Hello,

We sell science toys online and would like a 3-in-1 solar robot kit: one set of pieces that a child builds as a walking humanoid, a tank or a scorpion. We plan 200,000 kits a year. It is for children of 8 and over, under EN 71-1 and ASTM F963.

It runs on sunlight alone, without a battery: 1.2 V and 0.09 W in full sun. The humanoid should swing its arms as it walks and cover at least 100 mm a minute on a smooth table. The child must be able to aim the solar cell at the sun. Surfaces on a sunny windowsill reach 50 °C, and we expect 50 hours of running.

Built as the humanoid, with the cell at its lowest setting, it should stand within 110 mm wide, 90 mm deep and 130 mm high, and weigh no more than 110 g.

The kit goes out unbuilt, by parcel. No piece may be thicker than 35 mm as it lies in the box, and the packed kit must survive a 1 m drop. Most returns of such kits come from robots that were put together wrongly and won't walk, so please make the critical steps hard to get wrong. The child has a small screwdriver, no liquid glue and no soldering iron. Joints that are changed between the three forms should go on with no more than 30 N.

The maker is an injection moulder of toys. Its moulds can carry one slide at most, and it has no staff to assemble robots.

Kind regards

**Design reasoning**

**What the sun can lift**

At 1.2 V, 0.09 W is 75 mA. A 30 x 25 mm epoxy panel with a 25.6 x 21.4 mm cell has 548 mm² of silicon. In 1,000 W/m² of sun that asks for 0.09 / 0.548 = 16% efficiency, which silicon can give.

One coreless motor, 6 mm across and 15 mm long, runs at 10,000 rpm on 30 mA. I take 0.02 mN m running and 0.06 mN m stalled at 75 mA. Two motors would draw 60 mA just to run and leave little for starting, so one motor drives everything.

The hard load case is lifting the robot onto one foot. At 92.4 g it weighs 0.91 N.

**A long step from a short crank**

Each wheel carries a crank pin 2.7 mm off its axis, half a turn from the other. Lifting then takes at most 0.91 x 2.7 = 2.5 mN m before friction.

If each leg simply followed its crank, the step would be only 5.4 mm. A 12 mm step would need a 6 mm throw and 5.5 mN m, more than the motor gives while running. Instead, a drive link turns on the crank pin, and its lower fork slides on a fixed peg 15.8 mm below the shaft. That peg is 36 mm above the floor, so the foot moves about 5.4 x 36 / 15.8 = 12 mm fore and aft, and still 5.4 mm up and down.

The link's upper pin moves a forked rocker at the shoulder. It travels about 5.3 mm each way at 13.8 mm from the shoulder axis, so the arm swings about 21° each way.

**410 to 1 between the hips**

Four stages of 4.5 to 1 give 410 to 1 and 24 rpm. At 60% efficiency the crank gets 0.02 x 410 x 0.6 = 4.9 mN m running and 14.8 mN m at stall. With pin friction I estimate peaks of 6.5 mN m, at which the motor slows but doesn't stop. A worm drive at 30% overall would leave 2.5 mN m, all of it used by the lift alone.

The gears have module 0.4 and stand on two shafts 11 mm apart, 29.5 mm over the wheels. Four shafts in a row would take about 50 mm. The motor with its shaft is 20.5 mm long and the case is only 17.2 mm wide inside between the wheels, so the motor lies along the torso and drives a crown gear.

At stall the last wheel's teeth carry 14.8 / 9 = 1.6 N. On a root 0.66 mm thick and 1.4 mm wide that is about 15 MPa, a third of the 45 MPa or so at which acetal yields at 50 °C. The shafts are 2 mm steel. The output shaft turns in plain ABS holes with 0.08 mm of play; the idler shaft is held tight.

**Standing on one foot**

The foot plate's body ends 16.5 mm short of the robot's middle, so on plain feet it would fall inward. A swinging ballast can't cure that: 18 g, the whole mass reserve, at the 55 mm width limit moves the balance by only 18 x 55 / 110 = 9 mm. So each foot has two bars that reach 6.8 mm past the middle. The lifted foot's bars pass over the standing ones by an estimated 1.3 mm, less the body's roll. At 4° that takes about 2 mm at the robot's middle, so the bars will graze. They taper to 1.7 mm and are bevelled, so that a grazing bar rides over.

Play matters here. The crank pin reaches 5.3 mm into the drive link with 0.1 mm of clearance. The hip bracket leans on two ribs of the drive link without play, and the leg stands in a shallow V that follows its draft. The sole slopes 11° to the leg, which brings the weight about 3 mm ahead of the middle of the foot.

**Three forms from one set**

For the tank, the 25.2 mm wheels run on the ground with a 9.5 mm roller in the chest as the third wheel. The domes turn 100° and catch in the rockers. Pegs on the case take the legs' sockets and the foot plates' outer holes in other positions.

There are 19 hand-set hinges. A screw in each would make rebuilding tedious, so ten are C-clips on 3.1 mm bars: a 3.01 mm seat grips, a 2.9 mm throat catches, and slits free the jaws. Only four screws remain, two in the case and one at each shoulder. The shoulder peg leaves 0.25 mm of end play, so its screw can't clamp the arm.

**The panel on a tail**

The panel lies in a tray on a three-part folding tail. With the tail raised, the tray tips from 11° one way to 104° the other. A fixed panel on the back would need fewer pieces but couldn't be aimed.

Two 0.6 mm leads, already soldered to panel and motor, run through both tail links. A groove and tongue in the case halves squeeze them by 0.05 mm, to keep a pull from the motor. If they slip in a pull test, the tongue must be higher. A bay behind takes their slack.

**Straight-pull moulds**

At 200,000 kits a year the frame is moulded in ABS, which stands the clips' estimated 1.0 to 1.6% strain better than brittle polystyrene. Shells and tubes have walls of about 1.1 to 1.7 mm, and most deep faces have 0.55° of draft or more. Clip bars lie on the parting or along the pull, so no slide is needed. Only the drive link has one, for the necks under its peg heads.

Gears are moulded in acetal. The output shaft is cold headed from wire, with a collar and two flats, then knurled and nickel plated. Foam strips are die cut. Idler shaft, screws, motor and panel are bought.

**A build that guides the child**

The case ships as halves, 30.2 mm thick at most; a built torso would be 52 mm across its pegs.

The work follows the leads. The head is closed round its barrels, the panel is stuck in the tray with self-adhesive foam, and the rails trap the head's pins. The tail links close round the leads. The shafts, gears and motor go into the left case half, where two saddles hold the motor, and two screws close the case. Tail, wheels, links, arms and legs follow from outside.

Most steps that decide whether it walks have stops. Opposite flats on the shaft set the cranks half a turn apart, the output gear stops on a collar, the pinion on the floor of its bore, and each ring on a step. The elbow has to turn on for the other forms, so it gets a notch instead: a rib 0.08 mm high under the upper arm's inner pin clicks into the cheek, the forearm's inner side, at 11° of forearm drop. The cheek has two notches, so that one piece serves both arms. For service, the left arm, leg, linkage and wheel must come off before the two case screws can be reached.

**Check against the brief**

- Supply, 1.2 V and 0.09 W: met by the panel's rating, 1.2 V x 75 mA. At 50 °C silicon gives about a tenth less, which the rating must allow for.
- Size, 110 x 90 x 130 mm: met, about 95 wide, 74 deep and 114 mm high as posed.
- Mass, 110 g: met, 92.4 g.
- Thickest piece, 35 mm: met, 30.2 mm.
- One slide a mould, no liquid glue or soldering, no assembly at the maker: met, as panel and motor are bought joined.
- Critical steps hard to get wrong: partly met. Cranks, gears and rings have stops; the arm setting has only the elbow's notch, which can be turned past. Its holding force and its wear have to be tested. Whether a child can press the gears and wheels fully home is to be tested.
- Aiming the cell and swinging the arms: met by the travels above; sideways, the child turns the robot. Balance when it walks with the tail raised is to be tested.
- 100 mm a minute: to be tested. I estimate that rocking leaves only 6 to 7 mm a turn of the feet's 12 mm stroke, about 150 mm a minute.
- 30 N at the joints: to be tested. A foot plate goes on two pegs of the case at once. With crush ribs in both holes, six at about 25 N each and a friction of 0.3, it would need some 45 N. So one hole is plain, which leaves 3 x 25 x 0.3 = 22.5 N; that force, and whether the plate still sits firmly, have to be tried. Clips are estimated at 8 to 23 N, the dome's catch at 20 N. The hip snaps on two pegs at once: the pair's force has to be worked out, and its slits deepened if it passes 30 N.
- Tank and scorpion, 50 hours, 50 °C, the 1 m drop and both toy standards: to be tested. Heat may relax the press fits.

Weak spots that stay open:

- The body rolls an estimated 4°, which leaves the free foot about 1.3 mm of its lift. More play at the crank pins shortens the step. Closer fits from crank to foot must bring the roll below 2.5°, so that the bars pass clear.
- The elbow's notch is no stop, and a child can leave the forearm beside it. The notch meant for the other arm clicks too, with the forearm pointing back. From about 20° of forearm drop the fist meets the knee, so the instructions must show the arm setting. The elbow still needs a stop that can be released for the other forms.
- In half sun the stall torque is about 6.6 mN m, level with the peak load, so the robot may stall. Shade stops the robot.
- Crush ribs in the sockets used for rebuilding will lose grip with repeated changes; these sockets need springy, split walls instead.

design.py (build123d, millimetres) builds the pieces and their assembly, and ends with product, the parts list, where each made piece names the folder of its shop programs. Its other words: bodies: what moves as one, the first standing still; joins: how the copies of a body hold; joints: a tree, each at 0 in the pose drawn; stops: copies that meet at the end of a range; loops: pins that close a linkage; couples: gears, screws, belts and cables; cables: drawn only; order: each copy with the way it comes from, and how far; show: about six seconds of the product at work; yearly: how many are made in a year; spec: the ratings, loads, sizes and flows of such a product; drives: what moves each axis; tools: tool points with their payload; balances: it walks, flies, swims or balances. Part 1 of 3:

FILE: design.py
"""3-in-1 solar robot kit, built as the walking humanoid. It faces -y; its left is +x."""

import functools
import math

from build123d import *


# Side views run (back, up); their z runs outward, which is also the way the mould opens.
# An outline is a list of corners (x, y) or (x, y, radius). A tier is (z, inset) or (z, inset, outline).

# ---- Moulding and fits
DRAFT, LEAST_DRAFT = 1.0, 0.6
WALL = 1.7
LEAD = 0.3  # lead-in chamfer
PLAY = 0.2  # running fit, on the diameter
GRIP = 0.09  # a clip's seat is this much under its bar
CRUSH, SLIP, CRUSH_RIB, CRUSH_RIBS = 0.2, 0.1, 0.5, 3  # a socket is SLIP over its peg and its ribs CRUSH under it; their size and number
SHAFT_GRIP = 0.03  # a hub's bore is this much under the steel shaft
END_PLAY, CLOSE_PLAY = 0.15, 0.1  # beside a piece that turns; where play would let a leg roll
ROOT = 0.5  # a feature or a cut starts this far inside its neighbour
FAR = 30  # a cut that runs out of the piece ends here
BARB = 0.2  # a clip's throat is this much under its bar, so that it snaps on with 8 to 23 N
SLIT_W = 1.2  # a slit behind a clip's seat gives its jaws their spring length
BAR_D = 3.1  # clip bars and pegs
DOWEL_D, SMALL_DOWEL_D, DOWEL_L, SOCKET_L, DOWEL_BOSS_D = 1.8, 1.6, 2.5, 3.0, 4.0

# ---- Pose
SHAFT_AT = (-3, 51.8)
CRANK_ANGLE = -62  # left crank pin, from straight back
ANKLE_AT = (-8.5, 7)
LEG_LEAN = 11  # the slope of the sole, which brings the weight 3 mm ahead of the middle of the foot
ARM_SET = 13  # shoulder dome against its rocker
FOREARM_DROP = 11
WRIST_SPLAY = 21
SHORT_LINK_ANGLE, COUPLER_ANGLE, LONG_LINK_ANGLE, TRAY_TILT, HEAD_NOD = 63, 142, 188, 14, 6
CLAW_ANGLE = -8  # the heel claws trail 3 mm over the floor, and catch the robot if it rocks back

# ---- Where the layers begin, from the robot's middle plane
WHEEL_X, LINK_X, ROCKER_X, DOME_X, HIP_X, TONGUE_X, LEG_X, TOE_X = 10.7, 15.4, 18.5, 22, 20.85, 23.1, 27.6, 29.5

# ---- Gear train: 36/8 x 45/10 x 45/10 x 45/10 = 410 to 1
MODULE, PRESSURE_ANGLE, BACKLASH = 0.4, 20, 0.04  # backlash: taken off each gear
MOTOR_TEETH, CROWN_TEETH, PINION_TEETH, WHEEL_TEETH = 8, 36, 10, 45
SHIFT = 0.5  # the spur stages' contact ratio is 1.45, and 1.16 with all bearing play pushed apart
PINION_RADII, WHEEL_RADII, MOTOR_PINION_RADII = (1.65, 2.55), (8.3, 9.25), (1.28, 2.12)  # root, tip
STAGE = WHEEL_TEETH / PINION_TEETH
CROWN_STAGE = CROWN_TEETH / MOTOR_TEETH
CENTRES = MODULE * (WHEEL_TEETH + PINION_TEETH) / 2
IDLER_ANGLE = -17
GEAR_T, COMPOUND_L, GEAR_BORE = 1.2, 3.15, 2.08
CROWN_L, CROWN_TOOTH_H, CROWN_PLAY = 7.95, 0.8, 0.05  # its back runs this close to the case, which keeps it in mesh
CROWN_TOOTH = [(7.05, 0.39, 0.16), (7.8, 0.57, 0.13)]  # radius, half width at root and at tip
CROWN_X, FIRST_GEAR_X, SECOND_GEAR_X, OUTPUT_GEAR_X = -6.4, 0.0, 1.7, 3.3
OUTPUT_GEAR_T, OUTPUT_HUB_D, OUTPUT_HUB_L = 1.4, 4.8, 3.2
SHAFT_D, OUTPUT_SHAFT_L, IDLER_SHAFT_L, SHAFT_POINT = 2.0, 28.0, 18.0, 0.2  # ISO 2338 2 x 18 is the idler shaft
GEAR_SEAT_D, COLLAR_D, COLLAR_T = 2.2, 3.2, 0.8  # the output gear is pressed on a knurled seat, up to a collar
FLAT_AT, FLAT_L = 0.65, 3.5  # from the axis; the two flats face opposite ways and set the cranks half a turn apart
SHAFT_HOLE_D, IDLER_HOLE_D = 2.08, 1.98
GEAR_ROOM_D, GEAR_ROOM_H = 19.6, 5.4  # kept free round the output gear

# ---- Motor, on an axis through the idler shaft
MOTOR_D, MOTOR_L, MOTOR_SHAFT_D, MOTOR_SHAFT_OUT, MOTOR_NOSE_D = 6, 15, 0.8, 5.5, 2.2
MOTOR_NOSE_L, MOTOR_CAP, MOTOR_SHAFT_IN = 0.5, (5, 0.4), 13
MOTOR_X, MOTOR_ANGLE, MOTOR_FACE = -3.0, 107, 12.6
MOTOR_PINION_L, MOTOR_PINION_FLOOR = 3.6, 0.8  # it is pressed on until the shaft meets its floor
SADDLES, SADDLE_REACH, SADDLE_T, SADDLE_JAW = (3.5, 11.5), 4.1, 1.3, 1.2  # behind the motor's face; to each side of its axis; the jaws reach past it
MOTOR_STOP_REACH, NOSE_STOP_CLEAR, END_STOP_CLEAR = 2, 1.3, 1.7  # a rib at each end of the can, so far clear of its axis

# ---- Screws
SCREW_D, SCREW_HEAD_D, SCREW_HEAD_H, WASHER_D, WASHER_T = 2.2, 4.2, 1.8, 6.4, 0.5
CASE_SCREW_L, WASHER_SCREW_L = 9.5, 6.5
SCREW_POINT_L, RECESS_DEEP, RECESS_FLOOR, RECESS_MOUTH = 1.75, 1.3, (0.9, 0.5), (2.4, 0.55)
PILOT_D, PILOT_L, SCREW_HOLE_D, SCREW_WELL_D, SCREW_SEAT = 1.8, 8.4, 2.4, 4.9, 2.0

# ---- Gear case, about the output shaft
CASE_SIDE = 10.2
CASE_WALL, CASE_ROOF = 1.6, 12  # ribs and bosses hang from the roof
BELLY_DRUM, BELLY_GROOVE, BELLY_RIM, BELLY_TOP = [(12.0, -13), (12.2, 2.2)], [(11.85, 2.6), (12.2, 3)], [(12.3, 5.7)], [(11.6, 7.5), (8.8, 9)]  # radius, height
BELLY = [(-14, -0.8), (-4, -12.8), (4, -12.8), (4, 10), (-14, 10)]
GEAR_HOUSING = [(-6.4, -9.6, 1), (-1.5, -15.5, 1), (14, -15.5), (17.9, -5), (17.9, 23), (-3.6, 23), (-3.6, 8.6), (-6.4, 7.6)]
CROTCH = [(-10.6, -8.4, 1), (-4.5, -17.4), (-2.6, -19.2, 1), (8, -19.2), (8, -3), (-9.6, -3)]
CROTCH_TIERS = [(0, 0), (2.8, 0.3), (5.4, 2.2)]
NECK = [(-7.8, 4), (6, 4), (6, 22), (-9.6, 22), (-9.2, 16.5), (-7.8, 12.5, 6)]
NECK_TIERS = [(0, 0), (5.9, 0.2), (6.9, 1.1)]
CARAPACE = [
    (0, 0, [(1.8, -19.2), (6.9, -26.1, 1), (14, -26.5, 2.5), (19.9, -15.5, 16), (22.4, -7, 16), (22.6, 7.2, 2), (18, 15), (6, 15), (2, -8)]),
    (7.5, 0, [(2.2, -18.8), (7.3, -25.3, 1), (13.5, -25.7, 2.5), (19.2, -15.2, 16), (21.6, -6.9, 16), (21.8, 6.8, 2), (17.8, 13.8), (6.2, 13.8), (2.3, -8)]),
    (11.3, 0, [(4, -16.8), (8.2, -22.2, 1), (13.2, -22.4, 2.5), (17.9, -14.5, 16), (20.2, -6.8, 16), (20.3, 6.4, 2), (17, 12.2), (6.4, 12.2), (3, -8)]),
    (13.3, 0, [(6, -10.5), (9, -12.6, 1), (13, -12.8, 2.5), (16.9, -11, 4), (18.3, -6.6, 4), (18.4, 6, 2), (16, 10.6), (6.6, 10.6), (4, -6)]),
]
CHEST = [(-12.9, 20.4, 3), (-8.6, 16.4, 8), (-4, 14.4, 8), (2, 13.9, 8), (7, 14.4, 8), (12, 17), (21.6, 25.8, 2), (19.8, 34.8, 2), (17.4, 37.2, 2), (4.8, 35.1), (-4.5, 32.6, 12), (-11.4, 28.8, 4), (-12.9, 25.2, 3)]
CHEST_TIERS = [(0, 0), (11.4, 0.2), (13, 1.7)]
TAIL_PAD, TAIL_PAD_TOP = [(7.5, 12.6), (12, 8.9), (15.2, 8.9, 0.6), (15.2, 22), (7.5, 22)], 12.6
CHEST_RIBS, CHEST_RIB_W, CHEST_RIB_TOP = [((11.4, 13.6), (8.1, 25)), ((5.1, 13.4), (1.9, 23.6))], 1.6, 15
FIN, FIN_Z = [(-10.8, 28.4), (-8.4, 34.2, 1), (-0.6, 37.6, 1), (4.8, 34.4), (-4.5, 31.2)], (7.3, 9.1)
EYE, EYE_HOLE, EYE_Z = [(19.4, 31), (27.3, 32.4, 1), (26.1, 38.7, 1), (17, 36.4)], [(21.8, 33), (25.2, 33.6), (24.6, 36.8), (21.2, 36.2)], (8.2, 10.8)
TOP_PEG_AT, TOP_PEG_Z, TOP_PEG_D, TOP_PEG_L = (7.8, 34.6), 8.6, 3.3, 7.2  # a foot plate's two outer holes fit this pair of pegs
BACK_PEG_AT, BACK_PEG_L = (19.4, -13.8), 5
WHEEL_WELL_D = 26.6
SHOULDER_AT, SHOULDER_POST_D, SHOULDER_D, SHOULDER_END = (0, 29.4), 6.9, 5.1, 25.05
GUIDE_AT, GUIDE_POST_D, GUIDE_D, RING_PEG_D = (1.6, -15.8), 6.6, 3.8, 2.8  # the ring stops on the step between the last two
SIDE_PEG_AT, SIDE_PEG_D, SIDE_PEG_STEP, SIDE_PEG_END = (15.4, -6.2), 4.4, 21.5, 26  # a leg's socket fits it
SIDE_PEG_RIB, SIDE_PEG_BORE = (2.6, 1.4), 1.2
CASE_SCREWS = [(12.3, -16.3), (-2.4, 12.9)]
DIMPLES, DIMPLE_D, BLIND_WELL_FLOOR = [((9.7, -18.8), 11.5), ((14.1, -12.3), 12.6)], 1.3, 11.8  # place, floor
CASE_DOWELS = [(10.2, -23.2), (-5.4, 28.6)]
BEARING_BOSS_D, SCREW_BOSS_D, WELL_BOSS_D, TAIL_COLLAR_D = 4.4, 4.7, 7.0, 4.6
GUIDE_CORE_D, GUIDE_CORE_END, SHOULDER_PILOT_L = 2.2, 13.2, 10.5
ROLLER_AT, ROLLER_D, ROLLER_W, ROLLER_PIN_D = (-9.6, 22.4), 9.5, 5.8, 4.0
ROLLER_POCKET = (ROLLER_D + 0.7, ROLLER_W / 2 + END_PLAY)  # diameter, depth in each half
TAIL_AT = (15.6, 17)
TAIL_SPIGOT_D, TAIL_SPIGOT_HOLE_D, TAIL_SPIGOT_L = 1.3, 1.28, 2  # joins the two halves of the tail's bar
TAIL_BAY, TAIL_BAY_Z = [(11.5, 12.4, 1.5), (30, 12.4), (30, 45), (-14, 45), (-14, 30.3), (11.5, 30.3, 1.5)], 6.9
BULKHEAD = [(19, 11.1), (19, 12.4), (11.5, 12.4, 1.5), (11.5, 30.3, 1.5), (-7.4, 30.3), (-9.4, 29), (8.9, 29, 0.3), (8.9, 18.6), (10.2, 17.3), (10.2, 11.1, 2.8)]
LEAD_BAY, LEAD_BAY_Z = [(10.1, 20.6), (12, 19), (12, 31), (10.1, 31)], 3  # the leads' slack lies here when the tail is folded to its stop
LEAD_GRIP_AT, LEAD_GRIP, LEAD_GRIP_DEEP, LEAD_TONGUE_H = (9.5, 25.3), (1.1, 1.15), 0.95, 0.4  # both leads are pushed into a groove, and a tongue of the other half clamps them

# ---- Wheel, drive link, ring, rocker
WHEEL_D, WHEEL_W, WHEEL_RIM, WHEEL_WEB, WHEEL_HUB_D = 25.2, 4.2, 2.2, (2.2, 3.6), 5.0
TREADS, TREAD_W, TREAD_DEEP = 30, 1.0, 0.35
THROW, CRANK_DISC_D, CRANK_COLLAR_D, CRANK_PIN_D, CRANK_PIN_L = 2.7, 8.6, 4.5, 3.0, 5.3  # the long pin lets a leg roll by 1.2 degrees
WHEEL_WINDOWS = [(-112, 44), (-48, 22), (48, 22), (112, 44), (0, 24)]  # middle and span, from the side away from the pin
WHEEL_WINDOW_RADII = (4.0, 9.0)
LINK = [(-6, 0), (-6, -17, 4), (-3, -20.1, 1), (3, -20.1, 1), (6, -17, 4), (6, 0), (4, 20.2, 3.7), (-4, 20.2, 3.7)]
LINK_T, LINK_WEB, LINK_PIN_AT, LINK_PIN_L = 2.6, 1.1, (0, 15.6), 3.6
LINK_SLOT_FROM, LINK_RECESS_W = -8.6, 7.2
HIP_PEGS, HIP_PLINTH_W, HIP_PLINTH_H, HIP_SHOULDER_D, CRANK_BOSS_D = [(-3.4, 0), (3.4, 0)], 5.0, 1.2, 4.5, 5.4
HIP_HEAD_D, HIP_HEAD_T = 4.3, 1.0  # half a head on each peg keeps the leg on
HIP_RIB_X, HIP_RIB_Y, HIP_RIB_W = 4.6, (-1.6, -6.2), 1.3  # the hip leans on two ribs when the robot stands on that leg
RING_D, RING_H = 6.0, 2.1
ROCKER_D, ROCKER_T = 14.6, DOME_X - ROCKER_X
ROCKER = [(-7.2, -1), (-3.6, -18.3, 2), (-2.2, -20.6, 0.5), (2.2, -20.6, 0.5), (3.9, -18, 2), (5.4, -11, 2), (5.4, 0)]
ROCKER_ARM = [(5, -2), (7.8, -2), (7.8, -6.2), (9.8, -6.2, 0.4), (13.4, -3, 2), (13.4, 1.7, 0.5), (6, 2.4)]  # set square to the dome
ROCKER_SLOT_FROM = -10.5
TANK_TURN = -100  # the dome is turned so far for the tank, where its pin catches in the rocker's arm
CATCH_MOUTH, CATCH_REACH, CATCH_BARB = 93, 1.2, 0.07  # the clip opens along the pin's arc

# ---- Shoulder dome, about the shoulder
DOME_AT, DOME_D, DOME_TOP_D, DOME_H, DOME_CROWN, DOME_EDGE = (6, 5.6), 21.4, 19.4, 10.7, 1.6, 2.4
DOME_CROWN_R, DOME_PLATE_D, DOME_PLATE_T, SPIKE_T, SPIKE_TIP_T = 12, 14.4, 2.9, 2.7, 3.2
DOME_RIM = 2  # plate and spike stand this far inboard of the shell
DOME_HUB_D, ARM_SLOT_WALL = 10.4, 1.5
DOME_OVER = DOME_H + 3
SPIKE = [(-4.6, 6.4), (-17, 1.6), (-18.4, -2.7), (-6, -2.1)]
SPIKE_TIP = [(-16.8, 2.4, 0.3), (-25, -1.3, 0.4), (-25, -3.1, 0.4), (-17, -1.8, 0.3)]
SCREW_BAY = [(3.7, -9), (3.7, 3.7, 3.6), (-9, 3.7), (-9, -9)]
ARM_SLOT_X, ARM_SLOT_W, ARM_SLOT_TOP = 7.0, 4.1, 12.0
ARM_BAR_Y, ARM_BAR_Z = 7.2, 9
DOME_PIN_AT, DOME_PIN_D, DOME_PIN_L = (-2.3, 8.1), 1.8, 4.2
DOME_PIN_WEB = [(-2.9, 8.5), (-6.2, 4.6), (-0.3, 4.6), (-1.6, 8.4)]  # ties the pin to the plate, right up to the rocker's face

# ---- Upper arm, about its clip: x outward, y up
UPPER_ARM = [(-3.4, 2.7, 0.4), (-3.4, -1.2), (-2.3, -2.8), (-2.3, -21.4, 0.5), (2, -21.4, 0.5), (2, -13.5, 20), (3.4, -5, 20), (3.4, 2.7, 0.4)]
UPPER_ARM_T, UPPER_ARM_L, UPPER_ARM_SLOT, UPPER_ARM_SLOT_W = 3.8, 19.6, (-12.8, -16.4), 2.0
UPPER_ARM_SLIT_L, UPPER_ARM_RECESS_DEEP = 3.6, 0.6
UPPER_ARM_RECESS = [(-1.3, -5.2, 0.3), (-1.3, -13), (1, -13), (1.5, -9.4, 10), (2.2, -5.2, 0.3)]
ARM_PEG_Y, ARM_PEG_END = -10.4, -11  # the peg lies in the rocker's notch, and so the arm swings with the rocker
ELBOW_MID, ELBOW_GAP, ELBOW_PIN_D, ELBOW_PIN_ENDS = -0.15, 2.3, 3.6, (4.4, -4.3)  # outer and inner pin

# ---- Forearm and cheek, about the elbow: they run to -y
ELBOW_D, FOREARM_W, FOREARM_OUT, FOREARM_IN = 11.2, 9.6, 6.5, 4.3
FOREARM_BOX = (-15.4, -4.2)
FOREARM_SIDE = [(7, 2.3), (7, 6.5), (-6, 6.5), (-14, 5.3, 10), (-21.4, 3.3, 5), (-27, 0.9), (-27, -2.2), (-24, -FOREARM_IN), (-15.6, -FOREARM_IN), (-15.6, 0), (-4.2, 0), (-4.2, 2.3)]  # y, z
FOREARM_NOSE = [(-5.3, -15.6, 0.6), (-5.3, -24, 3), (-3.4, -26.4, 1), (3.4, -26.4, 1), (5.3, -24, 3), (5.3, -15.6, 0.6)]
FOREARM_WAIST, FOREARM_NECK, FOREARM_EDGE = 4.5, (3, 3), 0.8  # half width at hub and neck; length and height of the neck
FOREARM_DOWEL_Y, FOREARM_WALL, FOREARM_HOLLOW_H, CHEEK_HOLLOW_H = -9.8, 1.5, 3.7, 3
FOREARM_GROOVES, FOREARM_GROOVE_W = [(-1.2, -3.2, 5.9), (-9.5, -14.2, 4.8)], 1.3  # from y, to y, floor
CHEEK_SLIT_END = -3.5  # the cheek's hub is split, and its two jaws are the elbow's friction spring
ELBOW_RIB_D, ELBOW_RIB_H = 1.2, 0.08  # a rounded rib under the inner pin clicks into the cheek at the walking angle; how far it stands out
ELBOW_RIB_AT = (ELBOW_PIN_D - ELBOW_RIB_D) / 2 + ELBOW_RIB_H  # from the elbow's axis
CHEEK_POCKET = [(-1.3, 0), (-1.3, -2.1), (1.3, -2.1), (1.3, 0)]  # the rib runs free here, where the jaws are too stiff to give way
WRIST_Y, WRIST_Z, WRIST_SLOT_W, WRIST_SLOT_END = -21.4, 1.2, 3.1, -16.9

# ---- Hand, about its clip: x outward, y back, z up
HAND = [(3.2, -8, 0.5), (7.4, -10.6, 1), (10.4, -8.6, 1.5), (10.6, 1.8, 10), (8.6, 11, 10), (6.5, 15.6, 2), (6, 17.9, 0.5), (1.4, 17.9, 0.5), (2.2, 11, 5), (3.2, 3, 5)]
HAND_SIDE = [(-14, -4.4), (2, -4.4, 10), (19, -2.2), (19, 2.2), (2, 4.4, 10), (-14, 4.4)]  # y, z
HAND_HOLLOW_TOP, HAND_HOLLOW = 1.6, [(5, -7.2), (8.7, -7.6), (8.8, 1.6), (6.9, 10.6), (5.2, 15), (3.4, 15), (4, 10.6), (5, 3)]
HAND_BLADE, HAND_BLADE_T = [(4, 6), (1.8, 5.1), (0.8, 4.4), (0.8, 2.8), (-2.9, 2.8, 0.4), (-2.9, -9.4), (4, -9.4)], 2.8
HAND_CLIP_PITCH, HAND_SLIT_END = 6.8, 2.5
HAND_STEP, HAND_STEP_Z = [(3, 1.6), (5.2, 8.2, 1), (3.5, 12.6), (0, 12.6), (0, 6.2)], 2.7
HAND_SPUR, HAND_SPUR_T = [(2.6, 9), (1, 10.8, 0.3), (2.4, 13.4)], 1.0
FIST, FIST_H = [(-3.2, -8.5, 0.4), (-3, -10.2, 0.4), (1.8, -13, 0.8), (6.9, -10.6, 0.4), (6.2, -8.4, 0.4), (3, -8.4), (1.2, -9.8), (-0.6, -8.5)], 4.6
KNUCKLE_Y, KNUCKLE_W, KNUCKLE_DEEP = -3.4, 2.8, 1.1
HAND_RIB_X, HAND_RIB_D, HAND_RIB_Y = 10.3, 3.0, (-7.4, 1.6)
CAP_AT, CAP_PEG_D, CAP_PEG_L, CAP_D, CAP_L = (3.7, 17.9), 3.5, 6.6, 6.6, 9.2

# ---- Leg, about the ankle; z from the seam
SOLE_Y = -2.6  # the leg's underside, level when the leg leans
LEG_IN, LEG_OUT, FLANGE_Z = 6.2, 9.8, 3.8
LEG_BOX = [(-4.8, 6.9), (0, 6.4), (5.4, -0.6), (5.4, -3.7), (18.4, -6.22), (18.4, 19), (20.7, 22.4, 1), (20.7, 25.5, 1), (6.3, 33.3, 3), (-4.8, 33.3, 3)]
LEG_CREST = [(-2.6, 7.1), (0.2, 6.8), (5.7, -0.2), (5.7, -2.5), (10.6, -3.5), (10.6, 19), (10.8, 22.4, 1), (10.8, 27.6, 1), (6, 30, 3), (-2.6, 30, 3)]
LEG_OUTER_TIERS = [(0, 0), (4.4, 0.1), (9.1, -0.2, LEG_CREST), (LEG_OUT, 0.6, LEG_CREST)]
LEG_INNER_TIERS = [(0, 0), (5.6, 0.1), (LEG_IN, 0.7)]
KNEE, KNEE_IN, KNEE_OUT = [(-4.9, 22), (2, 22), (0.2, 36, 0.8), (-5.5, 36, 2.2), (-5.5, 27, 20)], 4.6, 3.8
KNEE_HOLLOW = [(-2.9, 30), (-1.2, 30), (-1.2, 34.4, 0.4), (-3.9, 34.4, 1), (-3.9, 32)]
BAND, BAND_IN, BAND_SIDE = [(-5.4, 6.8), (-3, 6.8), (-3, 11.7), (-5.4, 11.7)], 5.3, [(-3.3, 7.4), (2.4, 7.4), (2.4, 11.5), (-3.3, 11.5)]
BAND_TIERS = [(0, 0), (4.7, 0.1), (9.5, 0, BAND_SIDE), (10.2, 0.6, BAND_SIDE)]  # on the outer shell it runs round to the socket
SHIN_RECESS, SHIN_RECESS_Z = [(-6, 16), (-4.8, 17.4), (-3.9, 23.4), (-6, 23.4)], 2.3
ANKLE, ANKLE_IN, ANKLE_OUT = [(-5.2, -1.64, 0.5), (9.5, -4.5), (9.5, 9), (-1, 9), (-1.6, 6.6), (-5.6, 4.8, 4), (-6.8, 1, 2)], 4.4, 8.2
FLANGE = [(17, -5.95), (20, -6.53, 1), (24.4, -4.6, 1), (27.6, -1.4, 0.5), (27.6, 16.5, 0.5), (23, 18.4), (25.2, 20.7, 0.5), (20.4, 25.2), (17, 20)]
CLAW_AT, CLAW_MOUTH, CLAW_SLIT = (24.2, 0.4), -40, (7, 100)  # the slit's length and direction
FLANGE_EDGE = 0.7
VENTS, VENT_W = [((11, 9.6), (6.4, 13.5)), ((12.3, 15), (6.9, 19.3)), ((13.2, 20.4), (7.5, 24.8))], 2.7
GROOVES, GROOVE_W, GROOVE_DEEP = [((12.3, 25.5), (0.9, 20.1)), ((13.5, 17.7), (0.6, 11.4)), ((13.2, 9.4), (2.4, 4.2))], 3.8, 0.5
KNEE_GROOVE, KNEE_GROOVE_W = ((-2.7, 26), (-2.7, 29.8)), 1.3
LEG_SOCKET_AT, LEG_SOCKET_D, LEG_SOCKET_END = (3.5, 8.2), 5.2, 11.8
LEG_SOCKET_FLOOR, LEG_SOCKET_FOOT = 7.6, 6.4
LEG_PINS, LEG_PIN_D = [(2.4, 28), (9.4, 26)], 2.6
LEG_DOWEL_AT = (14.2, 5.6)
HIP_SLOT = [(-0.6, 27), (17, 21), (19.4, 28), (8, 37), (0.6, 37)]
TOE_PIN_D, TOE_PIN_L, TOE_BARB = 2.4, 1.2, 0.45  # the barb is higher than the toe's side play, and the pin's chamfer rides over it
FOOT_AT, FOOT_CLIP_W, FOOT_CLIP_L, FOOT_CLIP_Z = (8.8, -4.7), 5.6, 2, 2.9  # level frame
FOOT_SLIT_L, FOOT_SLIT_W = 1.6, 2.4  # it runs on into the sole
FOOT_TAB_X, FOOT_TAB_T, FOOT_TAB_L = 9.4, 1.4, 2.4  # the tab keeps the foot from sliding along its bar
COVER_AT, COVER_AXIS_Z, COVER_BAR_D, COVER_CLIPS = (11, 0.8), 7.45, 2.0, (-2.25, 2.25)
COVER_CLIP, COVER_CLIP_H, COVER_BARB, COVER_COLLAR = (3, 4), 1.5, 0.25, (3.2, 1.2)  # the collar's diameter and width
COVER_POCKET, COVER_POCKET_Z, COVER_POCKET_WALL = (9.5, 6), 4.8, 1.2  # the prongs rise from a sunk floor, which gives them their spring length

# ---- Leg cover, in the leg's side view
COVER = [(-5.3, -0.2, 0.8), (27.6, -0.2, 0.8), (27.6, 20.9, 1), (6, 32.9, 2), (-5.3, 32.9, 3)]
COVER_T, COVER_RIM_W, COVER_RIM_H = 2.0, 1.3, 0.4
COVER_SLOT_ANGLE, COVER_SLOT_W = -25, 3.8
COVER_SLOTS = [((0.4, 10.5), 8.7, 16.8), ((0.4, 18.7), 6.5, 6.5), ((0.4, 26.9), 8, 8), ((23, 8.5), -9, -9), ((22.8, 16.8), -7.2, -7.2)]  # the round end; the length of each side
COVER_PAD, COVER_PAD_W = ((11.5, 18.5), (13.5, 29.3)), 7
COVER_WINDOW_W, COVER_WINDOW_TOP = 8.8, 3.4

# ---- Hip bracket, about the crank pin
HIP = [(-7.1, 2.3, 0.4), (-7.7, -0.9, 3), (-11.6, -6.1, 0.4), (3.6, -7.8, 0.4), (7.4, -0.4, 1), (6.8, 2.3, 0.4)]
TONGUE = [(-10.6, -4.8), (-12.6, -7.4, 3), (-13.6, -16.4, 2.6), (-1.6, -17.8, 2.6), (4.2, -6.5)]  # it is cranked outward, into the leg
HIP_T, TONGUE_T, HIP_PARTING, HIP_SLIT_W, HIP_SLIT_DEEP = 3.6, 2.3, 2.8, 1.0, 3.2
HIP_LAND_Y, HIP_RAMP_L = -4.5, 1  # below here it lies on the link's ribs without play; a ramp leads to the jaws, which are thinner

# ---- Toe cap, about its pins: x across, y back, z up
TOE_TIERS = [(-6.8, 8, -11, 4.3, -20.4), (-3.4, 7.9, -10.8, 4.2, -20.1), (-2.8, 7.88, -9.6, 3.6, -18.7), (-2.1, 7.87, -8.8, 3.5, -18.2), (2.1, 7.8, -5, 3.7, -13.8), (4.4, 4.4, -4.6, 2.8, -10.2)]  # z; half width back to y; half width at the nose, its y
TOE_WALL, TOE_GAP, TOE_ARM_R, TOE_REAR, TOE_SKIRT = 1.4, 6.45, 2.1, -7.3, (-11, -10.2)
TOE_NOTCH_L, TOE_NOTCH_W = 1, 2.2

# ---- Heel claw, about its bar
CLAW_W, CLAW_GAP, CLAW_WINDOW_END = 10.8, 8.0, 14.4
CLAW_SIDE = [(-2.2, 2.2, 2), (16, 2.2, 1), (18.5, 0.2, 1), (17.4, -6.4, 0.5), (15.2, -6.4, 0.5), (13.2, -2.2, 1), (-2.2, -2.2, 2)]  # y, z

# ---- Foot plate, about its middle bar: x outward, y back
FOOT_T, FOOT_BAR_Z, FOOT_OUT, FOOT_HALF = 3.2, 2.3, 8.4, 18.75
FOOT = [(FOOT_OUT, 6.4, 0.5), (6, 6.4), (6, 8.2), (FOOT_OUT, 8.2, 0.5), (FOOT_OUT, FOOT_HALF, 1), (-13, FOOT_HALF), (-13, 15.3), (-9, 14.2, 3), (-7.2, 12, 1), (-10.4, 9.6, 2), (-9.6, 6.8), (-11.7, 6.8, 0.6)]  # the rear half
FOOT_SADDLE, FOOT_FLOOR = [(-11.4, -5.5, 0.5), (8.1, -5.5, 0.5), (8.1, 5.5, 0.5), (-11.4, 5.5, 0.5)], 1
FOOT_BAR_END, FOOT_BAR_W, FOOT_BAR_H, FOOT_BAR_TIP_H, FOOT_BAR_EDGE = -36.3, 3.5, 2.2, 1.7, 0.6
FOOT_RAMP_W, FOOT_RAMP = 2.4, [(-18.5, 0), (-18.5, 2.2), (-15.5, 3), (-11.5, 4.4), (-6, 4.4), (-6, 0)]  # x, z
FOOT_HUMP = [(2.8, [(-7, 18.6), (-7, 12.6), (8.2, 12.6), (8.2, 18.6)]), (5.4, [(-0.4, 17.2), (-0.4, 16), (4, 16), (4, 17.2)])]
FOOT_SOCKETS, FOOT_HOLE_AT, FOOT_WINDOW = [(-7, -TOP_PEG_Z), (-7, TOP_PEG_Z)], (-8.9, 0), (9, 8.2)

# ---- Tail
SHORT_LINK_L, COUPLER_L, LONG_LINK_L = 16.8, 8.9, 25.2
TAIL_H, TAIL_W, TAIL_OVER, TAIL_BLOCK, TAIL_WALL = 7.2, 9.8, 2.6, 7.5, 1.3
TAIL_SLOT_W, TAIL_SLOT_FROM, TAIL_CORNER_R = 2.4, 8.8, 1.3
TAIL_RECESS_FROM, TAIL_RECESS_DEEP = 6.2, 0.9  # the short link's slot is blind
TAIL_SLIT_L, TAIL_SLIT_W = 3, 2
TAIL_DOWEL_AT, TAIL_CHANNEL_H, TAIL_NOTCH, LEAD_WAY = 5.7, 3.4, (2.6, 1.2), (1.8, 3.2)  # the way through the short link: its waist and its mouths
TAIL_GATE = TAIL_W / 2 + END_PLAY  # half the gap in which a link turns
COUPLER_PLATE, COUPLER_T, COUPLER_CORNER_R = (17.4, 8.0), 1.4, 1.4

# ---- Tray, about the head's pivot: x across, y back, z up; side outlines are (y, z)
TRAY_NOSE, TRAY_REAR_WALL, TRAY_END = -41.3, -16.2, 5.2
TRAY_HALF, TRAY_NOSE_HALF, TRAY_ARM_IN, RAIL_SKIRT = 19.7, 20.6, 11.8, 1.2
TRAY_PLAN = [(TRAY_NOSE_HALF, TRAY_NOSE, 1), (TRAY_NOSE_HALF, -30, 10), (19.9, -26, 10), (19.9, TRAY_END)]
TRAY_WALL, TRAY_WELL_FROM = 1.6, -39.5
TRAY_WELL = [(TRAY_NOSE, -13.4), (-30.6, -18.5), (-23.6, -19.9), (-18.8, -13.3), (-14.6, -9.9), (-14.4, 1), (TRAY_NOSE, 1)]
TRAY_UNDER = [(-41.3, -15), (-31, -20.3), (-22.8, -21.8), (-17.5, -14.5), (-11.5, -9.8), (-4.7, -10), (-1, -14.2), (5.2, -14.2)]
TRAY_TOP = [(5.2, -2.6), (-6, -2.8), (-16.5, -4.5), (-29, -8.2), (-38.6, -12.2), (-39.2, -11.4), (-41.3, -11.6)]
RAIL_EDGE = [(-38.4, -11.3), (-32.6, -15.2), (-17.1, -10.4), (-14.6, -7.4), (4.4, -7.4), (5.6, -13.2)]
RAIL_TOP = [(8.6, -12.8), (7.6, -2.2, 0.6), (5, -0.9, 1), (-6, -1.1, 40), (-16.8, -2.8, 40), (-29.6, -6.5, 30), (-38.4, -10.2)]
RAIL_NARROW, RAIL_TAPER = 16.3, (-21.2, -14.6)
RAIL_BLISTER = [(19.1, 0, [(-38.4, -16), (-24, -16), (-27, -8.6), (-38.4, -10.8)]), (20.7, 0, [(-36, -16), (-30.4, -16), (-28.2, -10.6), (-36, -12)])]  # x, side outline
RAIL_SLOT, RAIL_SLOT_X, RAIL_SLOT_W, RAIL_TAB_END = (-11.8, -5.8), 15.1, 2.4, -7.6
HEAD_PIN_D, HEAD_PIN_END, BUMP_D, BUMP_FOOT, BUMP_END = 2.4, 14.7, 5.0, -2, 16.4
TRAY_SKIRT = TRAY_HALF - RAIL_SKIRT - 0.05
TRAY_ARM_HOLLOW, TRAY_RECESS_Z = (-2, 3.6), -8
TRAY_BAR_AT, TRAY_GATE_FROM, TRAY_CHEEK_T = (-14.2, -13), -25, 1.7
TRAY_CHEEK = [(-19.8, -15.4), (-11.8, -15.4, 2.2), (-11.8, -10.6, 2.2), (-16.8, -10.6)]
PANEL_W, PANEL_L, PANEL_T, PANEL_AT, PANEL_SLOPE = 30, 25, 2.2, (-26.8, -10.8), 16.5  # the middle of its back
CELL, CELL_LINES, CELL_LINE_W, BUS_W, CONDUCTOR_T = (25.6, 21.4), 11, 0.2, 0.9, 0.2
PAD_AT, PAD_D = (2.2, 3.5), 3
FOAM, FOAM_R, FOAM_X, FOAM_Y = (5, 16, 1), 0.5, 11.2, -0.5
FOAM_RIB_Y, FOAM_RIB_W, FOAM_RIB_T = (-32.8, -22.3), 5.6, 1.3

# ---- Head, about its pivot: x across, y up, z forward; outlines are the half at +x
HEAD_SEAM, HEAD_BACK, HEAD_WALL = 2.2, -9, 1.5
HEAD_SECTION = [(9.6, -7.5, 1.2), (10.4, -3, 3), (10.4, 5, 3), (8.7, 11.8, 1), (0, 12.4, 30)]
HEAD_BACK_SECTION = [(7, -5.8, 1.2), (7.6, -3, 3), (7.7, 5, 3), (7.2, 8.6, 1), (0, 8.8, 30)]
HEAD_NAPE_SECTION = [(8.4, -6.8, 1.2), (9, -3, 3), (9.1, 5, 3), (8, 11, 1), (0, 11.4, 30)]
HELMET = [
    (2.2, [(10.3, 0, 0.5), (10.35, 5, 3), (8.65, 11.75, 1), (0, 12.35, 30)]),
    (8.2, [(9.2, 0.6, 0.5), (9.2, 5, 3), (7.9, 10.8, 1), (0, 11.3, 30)]),
    (13.8, [(7.6, 2.6, 0.5), (7.6, 4.6, 1), (7.1, 6.4, 0.6), (0, 6.7, 30)]),
    (14.5, [(7.2, 3.7, 0.3), (7.2, 4.6, 0.5), (6.9, 5.6, 0.3), (0, 5.8, 30)]),
]
HELMET_HOLLOW = [HELMET[0], (7, HELMET[1][1]), (10.6, [(8.2, 0.8, 0.5), (8.2, 4.8, 2), (7.4, 7.6, 1), (0, 7.9, 30)])]  # less the wall
JAW = [(2.2, [(9.55, -7.45, 1.2), (10.35, -3, 3), (10.35, 4.8)]), (6, [(8.4, -7.2, 1.2), (9.3, -3, 3), (9.4, 4.8)]), (10.2, [(6, -6.9, 1.2), (6.6, -3, 3), (7.2, 4.8)])]
MASK = [(-4.6, 9.6), (4.6, 9.6), (4.2, 10.9, 0.5), (0, 11.9, 3), (-4.2, 10.9, 0.5)]  # x, z
VISOR = [(-7, 9.4), (7, 9.4), (6.6, 10.8, 0.5), (0, 12.7, 1), (-6.6, 10.8, 0.5)]
CHIN = [(-6.2, 9), (6.2, 9), (5.4, 11.3, 1), (0, 12.6, 8), (-5.4, 11.3, 1)]
VISOR_FRONT = [(0, 0.6, 0.8), (1.3, -1.4, 0.3), (7.2, 0.3), (7.2, 3)]  # a V, notched over the nose
MASK_Y, CHIN_Y = (-6, 1), (-7, -5.7)
MOUTH_RECESS, MOUTH_RECESS_Z = [(3, -4.2), (4.8, -5), (4.8, -1.8), (3, -2.6)], 10.3
CREST_RECESS, CREST_RECESS_W = [(6.9, 15), (7.1, 11.6), (9.9, 8.6), (12.6, 8), (12.6, 15)], 7.6  # y, z
EAR = [(7.2, 9.4), (6.6, 10.9, 2), (3, 11.6)]  # radius, x
HEAD_NAPE, GUIDE_RIB_W, STOP_RIB = -6.6, 1.4, (1.6, 14)
HEAD_DOWELS, HEAD_DOWEL_BOSS_D = [(-6.6, 8.8), (6.6, 8.8), (-7, -4.6), (7, -4.6)], 3.8
BARREL_Y, BARREL_HOME = 1.2, 8.4
BARREL, BARREL_L, BARREL_BORE, BARREL_LIP, BARREL_LUG = (9.2, 10.8), 19.4, (7, 8.6), 1.6, (0.8, 5, 2.6)
MUZZLE, MUZZLE_L, MUZZLE_BORE, MUZZLE_FLANGE, MUZZLE_TIP = (5.7, 7.3), 22, (3.2, 4.8), (0.4, 2.2), (3, 1.8)
MUZZLE_TIP_AT, MUZZLE_TIP_BORE = (0, 1), 1.2
BARREL_DRAFT, BARREL_RIB_W = 0.55, 1.2  # flat ribs rub in the guides, and the thin tube walls under them are their springs
LEAD_D, LEAD_SLACK_AT = 0.6, (13.2, 28.4)


# ---- Plane geometry
def polar(length, angle, start=(0, 0)):
    return start[0] + length * math.cos(math.radians(angle)), start[1] + length * math.sin(math.radians(angle))


def bearing(a, b):
    return math.degrees(math.atan2(b[1] - a[1], b[0] - a[0]))


def turned(points, angle, about=(0, 0)):
    """The outline turned about the origin, then moved to about."""
    return [(*polar(math.hypot(*p[:2]), bearing((0, 0), p) + angle, about), *p[2:]) for p in points]


def oblong(x0, x1, y0, y1, radius=0):
    return [(x0, y0, radius), (x1, y0, radius), (x1, y1, radius), (x0, y1, radius)]


def centred(size, radius=0, at=(0, 0)):
    return oblong(at[0] - size[0] / 2, at[0] + size[0] / 2, at[1] - size[1] / 2, at[1] + size[1] / 2, radius)


def slot(a, b, width):
    half = width / 2
    return turned(oblong(-half, math.dist(a, b) + half, -half, half, half), bearing(a, b), a)


def half_slot(at, angle, right, left, width):
    """Round at one end, and cut straight across at the other, where its two sides have these lengths."""
    half = math.copysign(width / 2, right)
    return turned([(-half, -half, width / 2), (right, -half, LEAD), (left, half, LEAD), (-half, half, width / 2)], angle, at)


def pointed(length, width):
    """A strip along x with square points, which stand out of a wall as crush ribs."""
    end, half = length / 2, width / 2
    return [(-end, 0), (half - end, -half), (end - half, -half), (end, 0), (end - half, half), (half - end, half)]


def both_sides(half):
    """A half outline at +x and its mirror image."""
    return half + [(-p[0], *p[1:]) for p in reversed(half) if p[0]]


def section(points, z=0, inset=0):
    """The outline as a face at height z, moved inward by inset, with its corners rounded."""
    spots = [Vector(p[0], p[1], z) for p in points]
    ways = [(b - a).normalized() for a, b in zip(spots, spots[1:] + spots[:1])]
    hand = math.copysign(1, sum(a.cross(b).Z for a, b in zip(spots, spots[1:] + spots[:1])))
    arcs = []
    for k, point in enumerate(points):
        come, go = ways[k - 1], ways[k]
        corner = spots[k] + Vector(0, 0, hand).cross(come + go) * (inset / (1 + come.dot(go)))
        turn = math.atan2(come.cross(go).Z, come.dot(go))
        radius = max(point[2] - inset * math.copysign(1, hand * turn), 0.15) if point[2:] and point[2] and abs(turn) > 1e-3 else 0
        run = radius * math.tan(abs(turn) / 2)
        arcs.append((corner - come * run, come, corner + go * run))
    edges = []
    for (start, way, end), (onward, _, _) in zip(arcs, arcs[1:] + arcs[:1]):
        if (end - start).length > 1e-6:
            edges.append(Edge.make_tangent_arc(start, way, end))
        if (onward - end).length > 1e-6:
            edges.append(Edge.make_line(end, onward))
    return Face(Wire(edges))


# ---- Features: each acts on the part that is being built
ADD, CUT, KEEP = Mode.ADD, Mode.SUBTRACT, Mode.INTERSECT


def taper(height, draft=DRAFT):
    return abs(height) * math.tan(math.radians(draft))


def drafted(d, length):
    """The wide end of a peg or hole that has the diameter d after this length."""
    return d + 2 * taper(length, LEAST_DRAFT)


def tiered(points, tiers, mode=ADD, plane=Plane.XY):
    """A ruled loft through the tiers."""
    loft([plane * section(tier[2] if tier[2:] else points, tier[0], tier[1]) for tier in tiers], ruled=True, mode=mode)


def pad(points, z0, z1, mode=ADD, edge=0, draft=DRAFT, inset=0):
    """A drafted extrusion that narrows from z0 to z1, with a chamfer there."""
    slim = inset + taper(z1 - z0, draft)
    end = [(z1 - math.copysign(edge, z1 - z0), slim), (z1, slim + edge)] if edge else [(z1, slim)]
    tiered(points, [(z0, inset), *end], mode)


def double_pad(points, z0, parting, z1, mode=ADD, edge=0):
    """An extrusion that narrows both ways from the parting."""
    low, high = taper(parting - z0), taper(z1 - parting)
    tiers = [(z0, low + edge), (z0 + edge, low), (parting, 0), (z1 - edge, high), (z1, high + edge)]
    tiered(points, tiers if edge else tiers[1:-1], mode)


def waisted_cut(points, z0, parting, z1):
    """An opening that widens both ways from the parting."""
    tiered(points, [(z0, -taper(parting - z0)), (parting, 0), (z1, -taper(z1 - parting))], CUT)


def plate(points, z0, z1, mode=ADD, plane=Plane.XY):
    """A straight extrusion, for low walls and side profiles."""
    extrude(plane * section(points, z0), z1 - z0, dir=plane.z_dir, mode=mode)


def across(points, x0, x1, mode=ADD):
    """A side outline (y, z), extruded along x."""
    plate(points, x0, x1, mode, Plane.YZ)


def across_drafted(points, x, reach):
    """Cuts a side outline along x, from a wall at x that leans outward toward its foot."""
    lean = Plane((x, 0, 0), x_dir=(0, 1, 0), z_dir=(1, 0, math.copysign(taper(1, LEAST_DRAFT), x)))
    extrude(lean * section(points), reach, dir=(1, 0, 0), mode=CUT)


def lathed(at, profile, mode=ADD, plane=Plane.XY):
    """A profile (radius, z), closed to the axis and revolved at a place."""
    shut = [(0, profile[0][1])] * bool(profile[0][0]) + profile + [(0, profile[-1][1])] * bool(profile[-1][0])
    place = plane.location * Pos(*at)
    revolve(place * (Plane.XZ * section(shut)), Axis.Z.located(place), mode=mode)


def pin(at, d, z0, z1, lead=LEAD, draft=0, mode=ADD, plane=Plane.XY):
    """A round peg from z0 to its chamfered tip at z1."""
    tip = d / 2 - taper(z1 - z0, draft)
    end = [(tip, z1 - math.copysign(lead, z1 - z0)), (tip - lead, z1)] if lead else [(tip, z1)]
    lathed(at, [(d / 2, z0), *end], mode, plane)


def boss(at, d, z0, z1, lead=0, mode=ADD, draft=LEAST_DRAFT):
    """A drafted peg or boss."""
    pin(at, d, z0, z1, lead, draft, mode)


def bar(at, gap, middle=0):
    """A clip bar along x at (y, z), across a gap."""
    pin(at, BAR_D, middle - gap / 2 - ROOT, middle + gap / 2 + ROOT, 0, plane=Plane.YZ)


def bore(at, d, z0, z1, lead=LEAD, draft=0):
    """A hole from its countersunk mouth at z0 to z1."""
    mouth = [(d / 2 + lead, z0), (d / 2, z0 + math.copysign(lead, z1 - z0))] if lead else [(d / 2, z0)]
    lathed(at, [*mouth, (d / 2 - taper(z1 - z0, draft), z1)], CUT)


def running_bore(d, length):
    """A hole right through a gear, countersunk at both ends."""
    for end in (0, length):
        bore(ORIGIN, d, end, length / 2)


def socket(at, d, z0, z1, lead=LEAD):
    """A hole from its mouth at z0 to z1, lined with crush ribs that grip a peg of diameter d.

    Only the ribs' points touch the peg. They yield at about 25 N each, which puts some 15 MPa into the boss."""
    bore(at, d + SLIP, z0, z1, lead, LEAST_DRAFT)
    inward, middle = math.copysign(lead, z1 - z0), (d - CRUSH + CRUSH_RIB * math.sqrt(2)) / 2
    for k in range(CRUSH_RIBS):
        angle = 90 + k * 360 / CRUSH_RIBS
        tiered(turned(centred((CRUSH_RIB, CRUSH_RIB)), angle + 45, polar(middle, angle, at)), [(z0 + 1.2 * inward, CRUSH_RIB / 3), (z0 + 2.5 * inward, 0), (z1, 0)])


def clip(at, d, mouth, z0, z1, reach=2.6, barb=BARB, plane=Plane.XY, draft=0):
    """The seat of a C-clip that grips a bar of diameter d and opens toward the angle mouth."""
    throat, neck = (d - barb) / 2, d * 0.4
    way = [(0, -throat), (neck, -throat), (reach + 0.2, -d / 2 - 0.15), (reach + 3, -d / 2 - 0.15), (reach + 3, d / 2 + 0.15), (reach + 0.2, d / 2 + 0.15), (neck, throat), (0, throat)]
    plate(turned(way, mouth, at), z0, z1, CUT, plane)
    pin(at, d - GRIP, z1, z0, 0, draft, CUT, plane)


def slit(at, length, angle, z0, z1, width=SLIT_W):
    """Runs from a clip's seat into the piece. It narrows from z0 to z1."""
    pad(slot(at, polar(length, angle, at), width), z0, z1, CUT, draft=LEAST_DRAFT, inset=-taper(z1 - z0, LEAST_DRAFT))


def shrunk(tiers, wall):
    """The tiers of the hollow inside a shell that is open at z = 0."""
    if not wall:
        return tiers
    top = tiers[-1][0]
    return [(-ROOT if z == 0 else z - wall * (1 if z == top else 0.6), inset + wall, *rest) for z, inset, *rest in tiers]


def gear_section(teeth, shift, radii):
    """An involute gear's face, with a tooth on +x."""
    root, tip = radii
    alpha = math.radians(PRESSURE_ANGLE)
    pitch = MODULE * teeth / 2
    base = pitch * math.cos(alpha)
    thick = MODULE * (math.pi / 2 + 2 * shift * math.tan(alpha)) - BACKLASH
    involute = lambda angle: math.tan(angle) - angle
    half = lambda r: math.degrees(thick / 2 / pitch + involute(alpha) - involute(math.acos(min(base / r, 1))))
    foot = max(base, root)
    edges = []
    for k in range(teeth):
        middle, step = k * 360 / teeth, 360 / teeth
        rise, fall = ([polar(r, middle + side * half(r)) for r in (foot, (foot + tip) / 2, tip)] for side in (-1, 1))
        start, end, onward = polar(root, middle - half(root)), polar(root, middle + half(root)), polar(root, middle + step - half(root))
        tooth = [Edge.make_three_point_arc(*rise), Edge.make_line(rise[-1], fall[-1]), Edge.make_three_point_arc(*fall[::-1])]
        if foot > root:
            tooth = [Edge.make_line(start, rise[0]), *tooth, Edge.make_line(fall[0], end)]
        edges += [*tooth, Edge.make_line(end, onward)]
    return Face(Wire(edges))


def teeth(count, shift, radii, z0, z1):
    extrude(Pos(0, 0, z0) * gear_section(count, shift, radii), z1 - z0, dir=(0, 0, 1))


# ---- Places that follow from the sizes
ORIGIN = (0, 0)
IDLER_AT = polar(CENTRES, IDLER_ANGLE)
MOTOR_AT = polar(MOTOR_FACE, MOTOR_ANGLE, IDLER_AT)
SIDE = Plane.YZ.location
TORSO = SIDE * Pos(*SHAFT_AT)


def crank_pin(side):
    return polar(side * THROW, CRANK_ANGLE)


def link_place(side):
    """The drive link sits on the crank pin, and its fork points at the guide peg."""
    return TORSO * Pos(*crank_pin(side)) * Rot(0, 0, bearing(GUIDE_AT, crank_pin(side)) - 90)


def link_pin(side):
    return polar(LINK_PIN_AT[1], bearing(GUIDE_AT, crank_pin(side)), crank_pin(side))


def rocker_place(side):
    return TORSO * Pos(*SHOULDER_AT) * Rot(0, 0, bearing(SHOULDER_AT, link_pin(side)) + 90)


LEG_ON_LINK = link_place(1).inverse() * SIDE * Pos(*ANKLE_AT) * Rot(0, 0, LEG_LEAN)
HIP_HOLES = [tuple((LEG_ON_LINK * Pos(*at)).position)[:2] for at in LEG_PINS]
FOOT_CLIP_AT = turned([FOOT_AT], -LEG_LEAN)[0]
RING_X = LINK_X + LINK_WEB + END_PLAY
HIP_SHOULDER, HIP_HEAD = HIP_X - LINK_X, HIP_X + HIP_T - LINK_X  # on the drive link
COLLAR_X = OUTPUT_GEAR_X + OUTPUT_HUB_L
LEAD_NOTCHES = [LONG_LINK_L / 2 + way * (LONG_LINK_L / 2 - TAIL_BLOCK - TAIL_NOTCH[0] / 2 - 0.4) for way in (-1, 1)]
PANEL_PLANE = Plane(Pos(0, *PANEL_AT) * Rot(PANEL_SLOPE, 0, 0))

# ---- Gear case
@functools.cache
def belly(wall):
    with BuildPart() as drum:
        side = BELLY_DRUM + ([] if wall else BELLY_GROOVE) + BELLY_RIM
        lathed(ORIGIN, [(r - wall, y) for r, y in side] + [(r - wall, y - wall) for r, y in BELLY_TOP], plane=Plane.ZX)
        pad(BELLY, -ROOT * bool(wall), CASE_SIDE - wall, KEEP, inset=wall)
    return drum.part


@functools.cache
def case_body(wall=0):
    """The left half's outside; with a wall, the hollow in it."""
    with BuildPart() as body:
        tiered(None, shrunk(CARAPACE, wall))
        tiered(CHEST, shrunk(CHEST_TIERS, wall))
        if not wall:
            pad(TAIL_PAD, CASE_SIDE - 1, TAIL_PAD_TOP, edge=0.4)
        boss(ORIGIN, WHEEL_WELL_D + 2 * wall + PLAY, DOME_X, CASE_SIDE - wall - 0.1, mode=CUT)
        pad(GEAR_HOUSING, -ROOT * bool(wall), CASE_SIDE - wall, inset=wall)
        add(belly(wall))
        tiered(CROTCH, shrunk(CROTCH_TIERS, wall))
        tiered(NECK, shrunk(NECK_TIERS, wall))
        if wall:
            boss(ORIGIN, drafted(GEAR_ROOM_D, GEAR_ROOM_H), -ROOT, GEAR_ROOM_H)
    return body.part


def motor_rib(along, rear, front):
    """A rib across the motor, so far behind its face."""
    return turned(oblong(along - SADDLE_T / 2, along + SADDLE_T / 2, -rear, front), MOTOR_ANGLE, MOTOR_AT)


def motor_cradle(top):
    """Two saddles and two stops, which stand out of the left half and take the motor before the case is closed."""
    tip, gap, seat = MOTOR_X - SADDLE_JAW, SADDLE_T / 2 + CLOSE_PLAY, MOTOR_D - GRIP
    across_motor = Plane((*MOTOR_AT, MOTOR_X), x_dir=(0, 0, -1), z_dir=(*polar(1, MOTOR_ANGLE), 0))
    with BuildPart() as cradle:
        for along in SADDLES:
            pad(motor_rib(along, SADDLE_REACH, SADDLE_REACH), tip, top, draft=-LEAST_DRAFT)
        plate([(0, -seat / 2), (SADDLE_JAW - 2 * LEAD, -seat / 2), (SADDLE_JAW, -seat / 2 - LEAD), (SADDLE_JAW, seat / 2 + LEAD), (SADDLE_JAW - 2 * LEAD, seat / 2), (0, seat / 2)], 0, MOTOR_L, CUT, across_motor)
        pin(ORIGIN, seat, 0, MOTOR_L, 0, mode=CUT, plane=across_motor)
        pad(motor_rib(-gap, SADDLE_REACH, -NOSE_STOP_CLEAR), tip, top, draft=-LEAST_DRAFT)
        pad(motor_rib(MOTOR_L + gap, MOTOR_STOP_REACH, MOTOR_STOP_REACH), MOTOR_X + END_STOP_CLEAR, top, draft=-LEAST_DRAFT)
    return cradle.part


@functools.cache
def case_outside():
    """The half with its posts, ribs, eye and pegs, still solid."""
    with BuildPart() as half:
        add(case_body())
        boss(GUIDE_AT, GUIDE_POST_D + PLAY, 0, LINK_X - CLOSE_PLAY, LEAD, draft=DRAFT)
        boss(ORIGIN, WHEEL_WELL_D - 2 * PLAY, DOME_X, CASE_SIDE + 0.1, mode=CUT)
        for a, b in CHEST_RIBS:
            pad(slot(a, b, CHEST_RIB_W), CASE_SIDE - 1, CHEST_RIB_TOP, edge=LEAD)
        plate(FIN, *FIN_Z)
        plate(EYE, *EYE_Z)
        plate(EYE_HOLE, *EYE_Z, CUT)
        pin((TOP_PEG_Z, TOP_PEG_AT[0]), TOP_PEG_D, TOP_PEG_AT[1], TOP_PEG_AT[1] + TOP_PEG_L, plane=Plane.ZX)
        pin((BACK_PEG_AT[1], 0), BAR_D, BACK_PEG_AT[0], BACK_PEG_AT[0] + BACK_PEG_L, plane=Plane.YZ)
        split(bisect_by=Plane.XY)
        boss(SHOULDER_AT, SHOULDER_POST_D, CHEST_TIERS[1][0], ROCKER_X - CLOSE_PLAY, LEAD, draft=DRAFT)
        boss(SHOULDER_AT, SHOULDER_D, ROCKER_X - ROOT, SHOULDER_END, LEAD)
        pin(GUIDE_AT, GUIDE_D, LINK_X - ROOT, RING_X, 0)
        pin(GUIDE_AT, RING_PEG_D, RING_X, RING_X + RING_H)
        for at, floor in DIMPLES:
            boss(at, DIMPLE_D, CHEST_RIB_TOP, floor, mode=CUT)
        boss(SIDE_PEG_AT, SIDE_PEG_D, CARAPACE[2][0], SIDE_PEG_STEP, LEAD, draft=DRAFT)
        boss(SIDE_PEG_AT, BAR_D + PLAY, SIDE_PEG_STEP, SIDE_PEG_END, LEAD, draft=DRAFT)
        pad(slot(SIDE_PEG_AT, polar(SIDE_PEG_RIB[0], 90, SIDE_PEG_AT), SIDE_PEG_RIB[1]), CARAPACE[3][0] - ROOT, SIDE_PEG_STEP - ROOT)
        bore(SIDE_PEG_AT, SIDE_PEG_BORE, SIDE_PEG_END, SIDE_PEG_STEP + 1, 0, DRAFT)
    return half.part
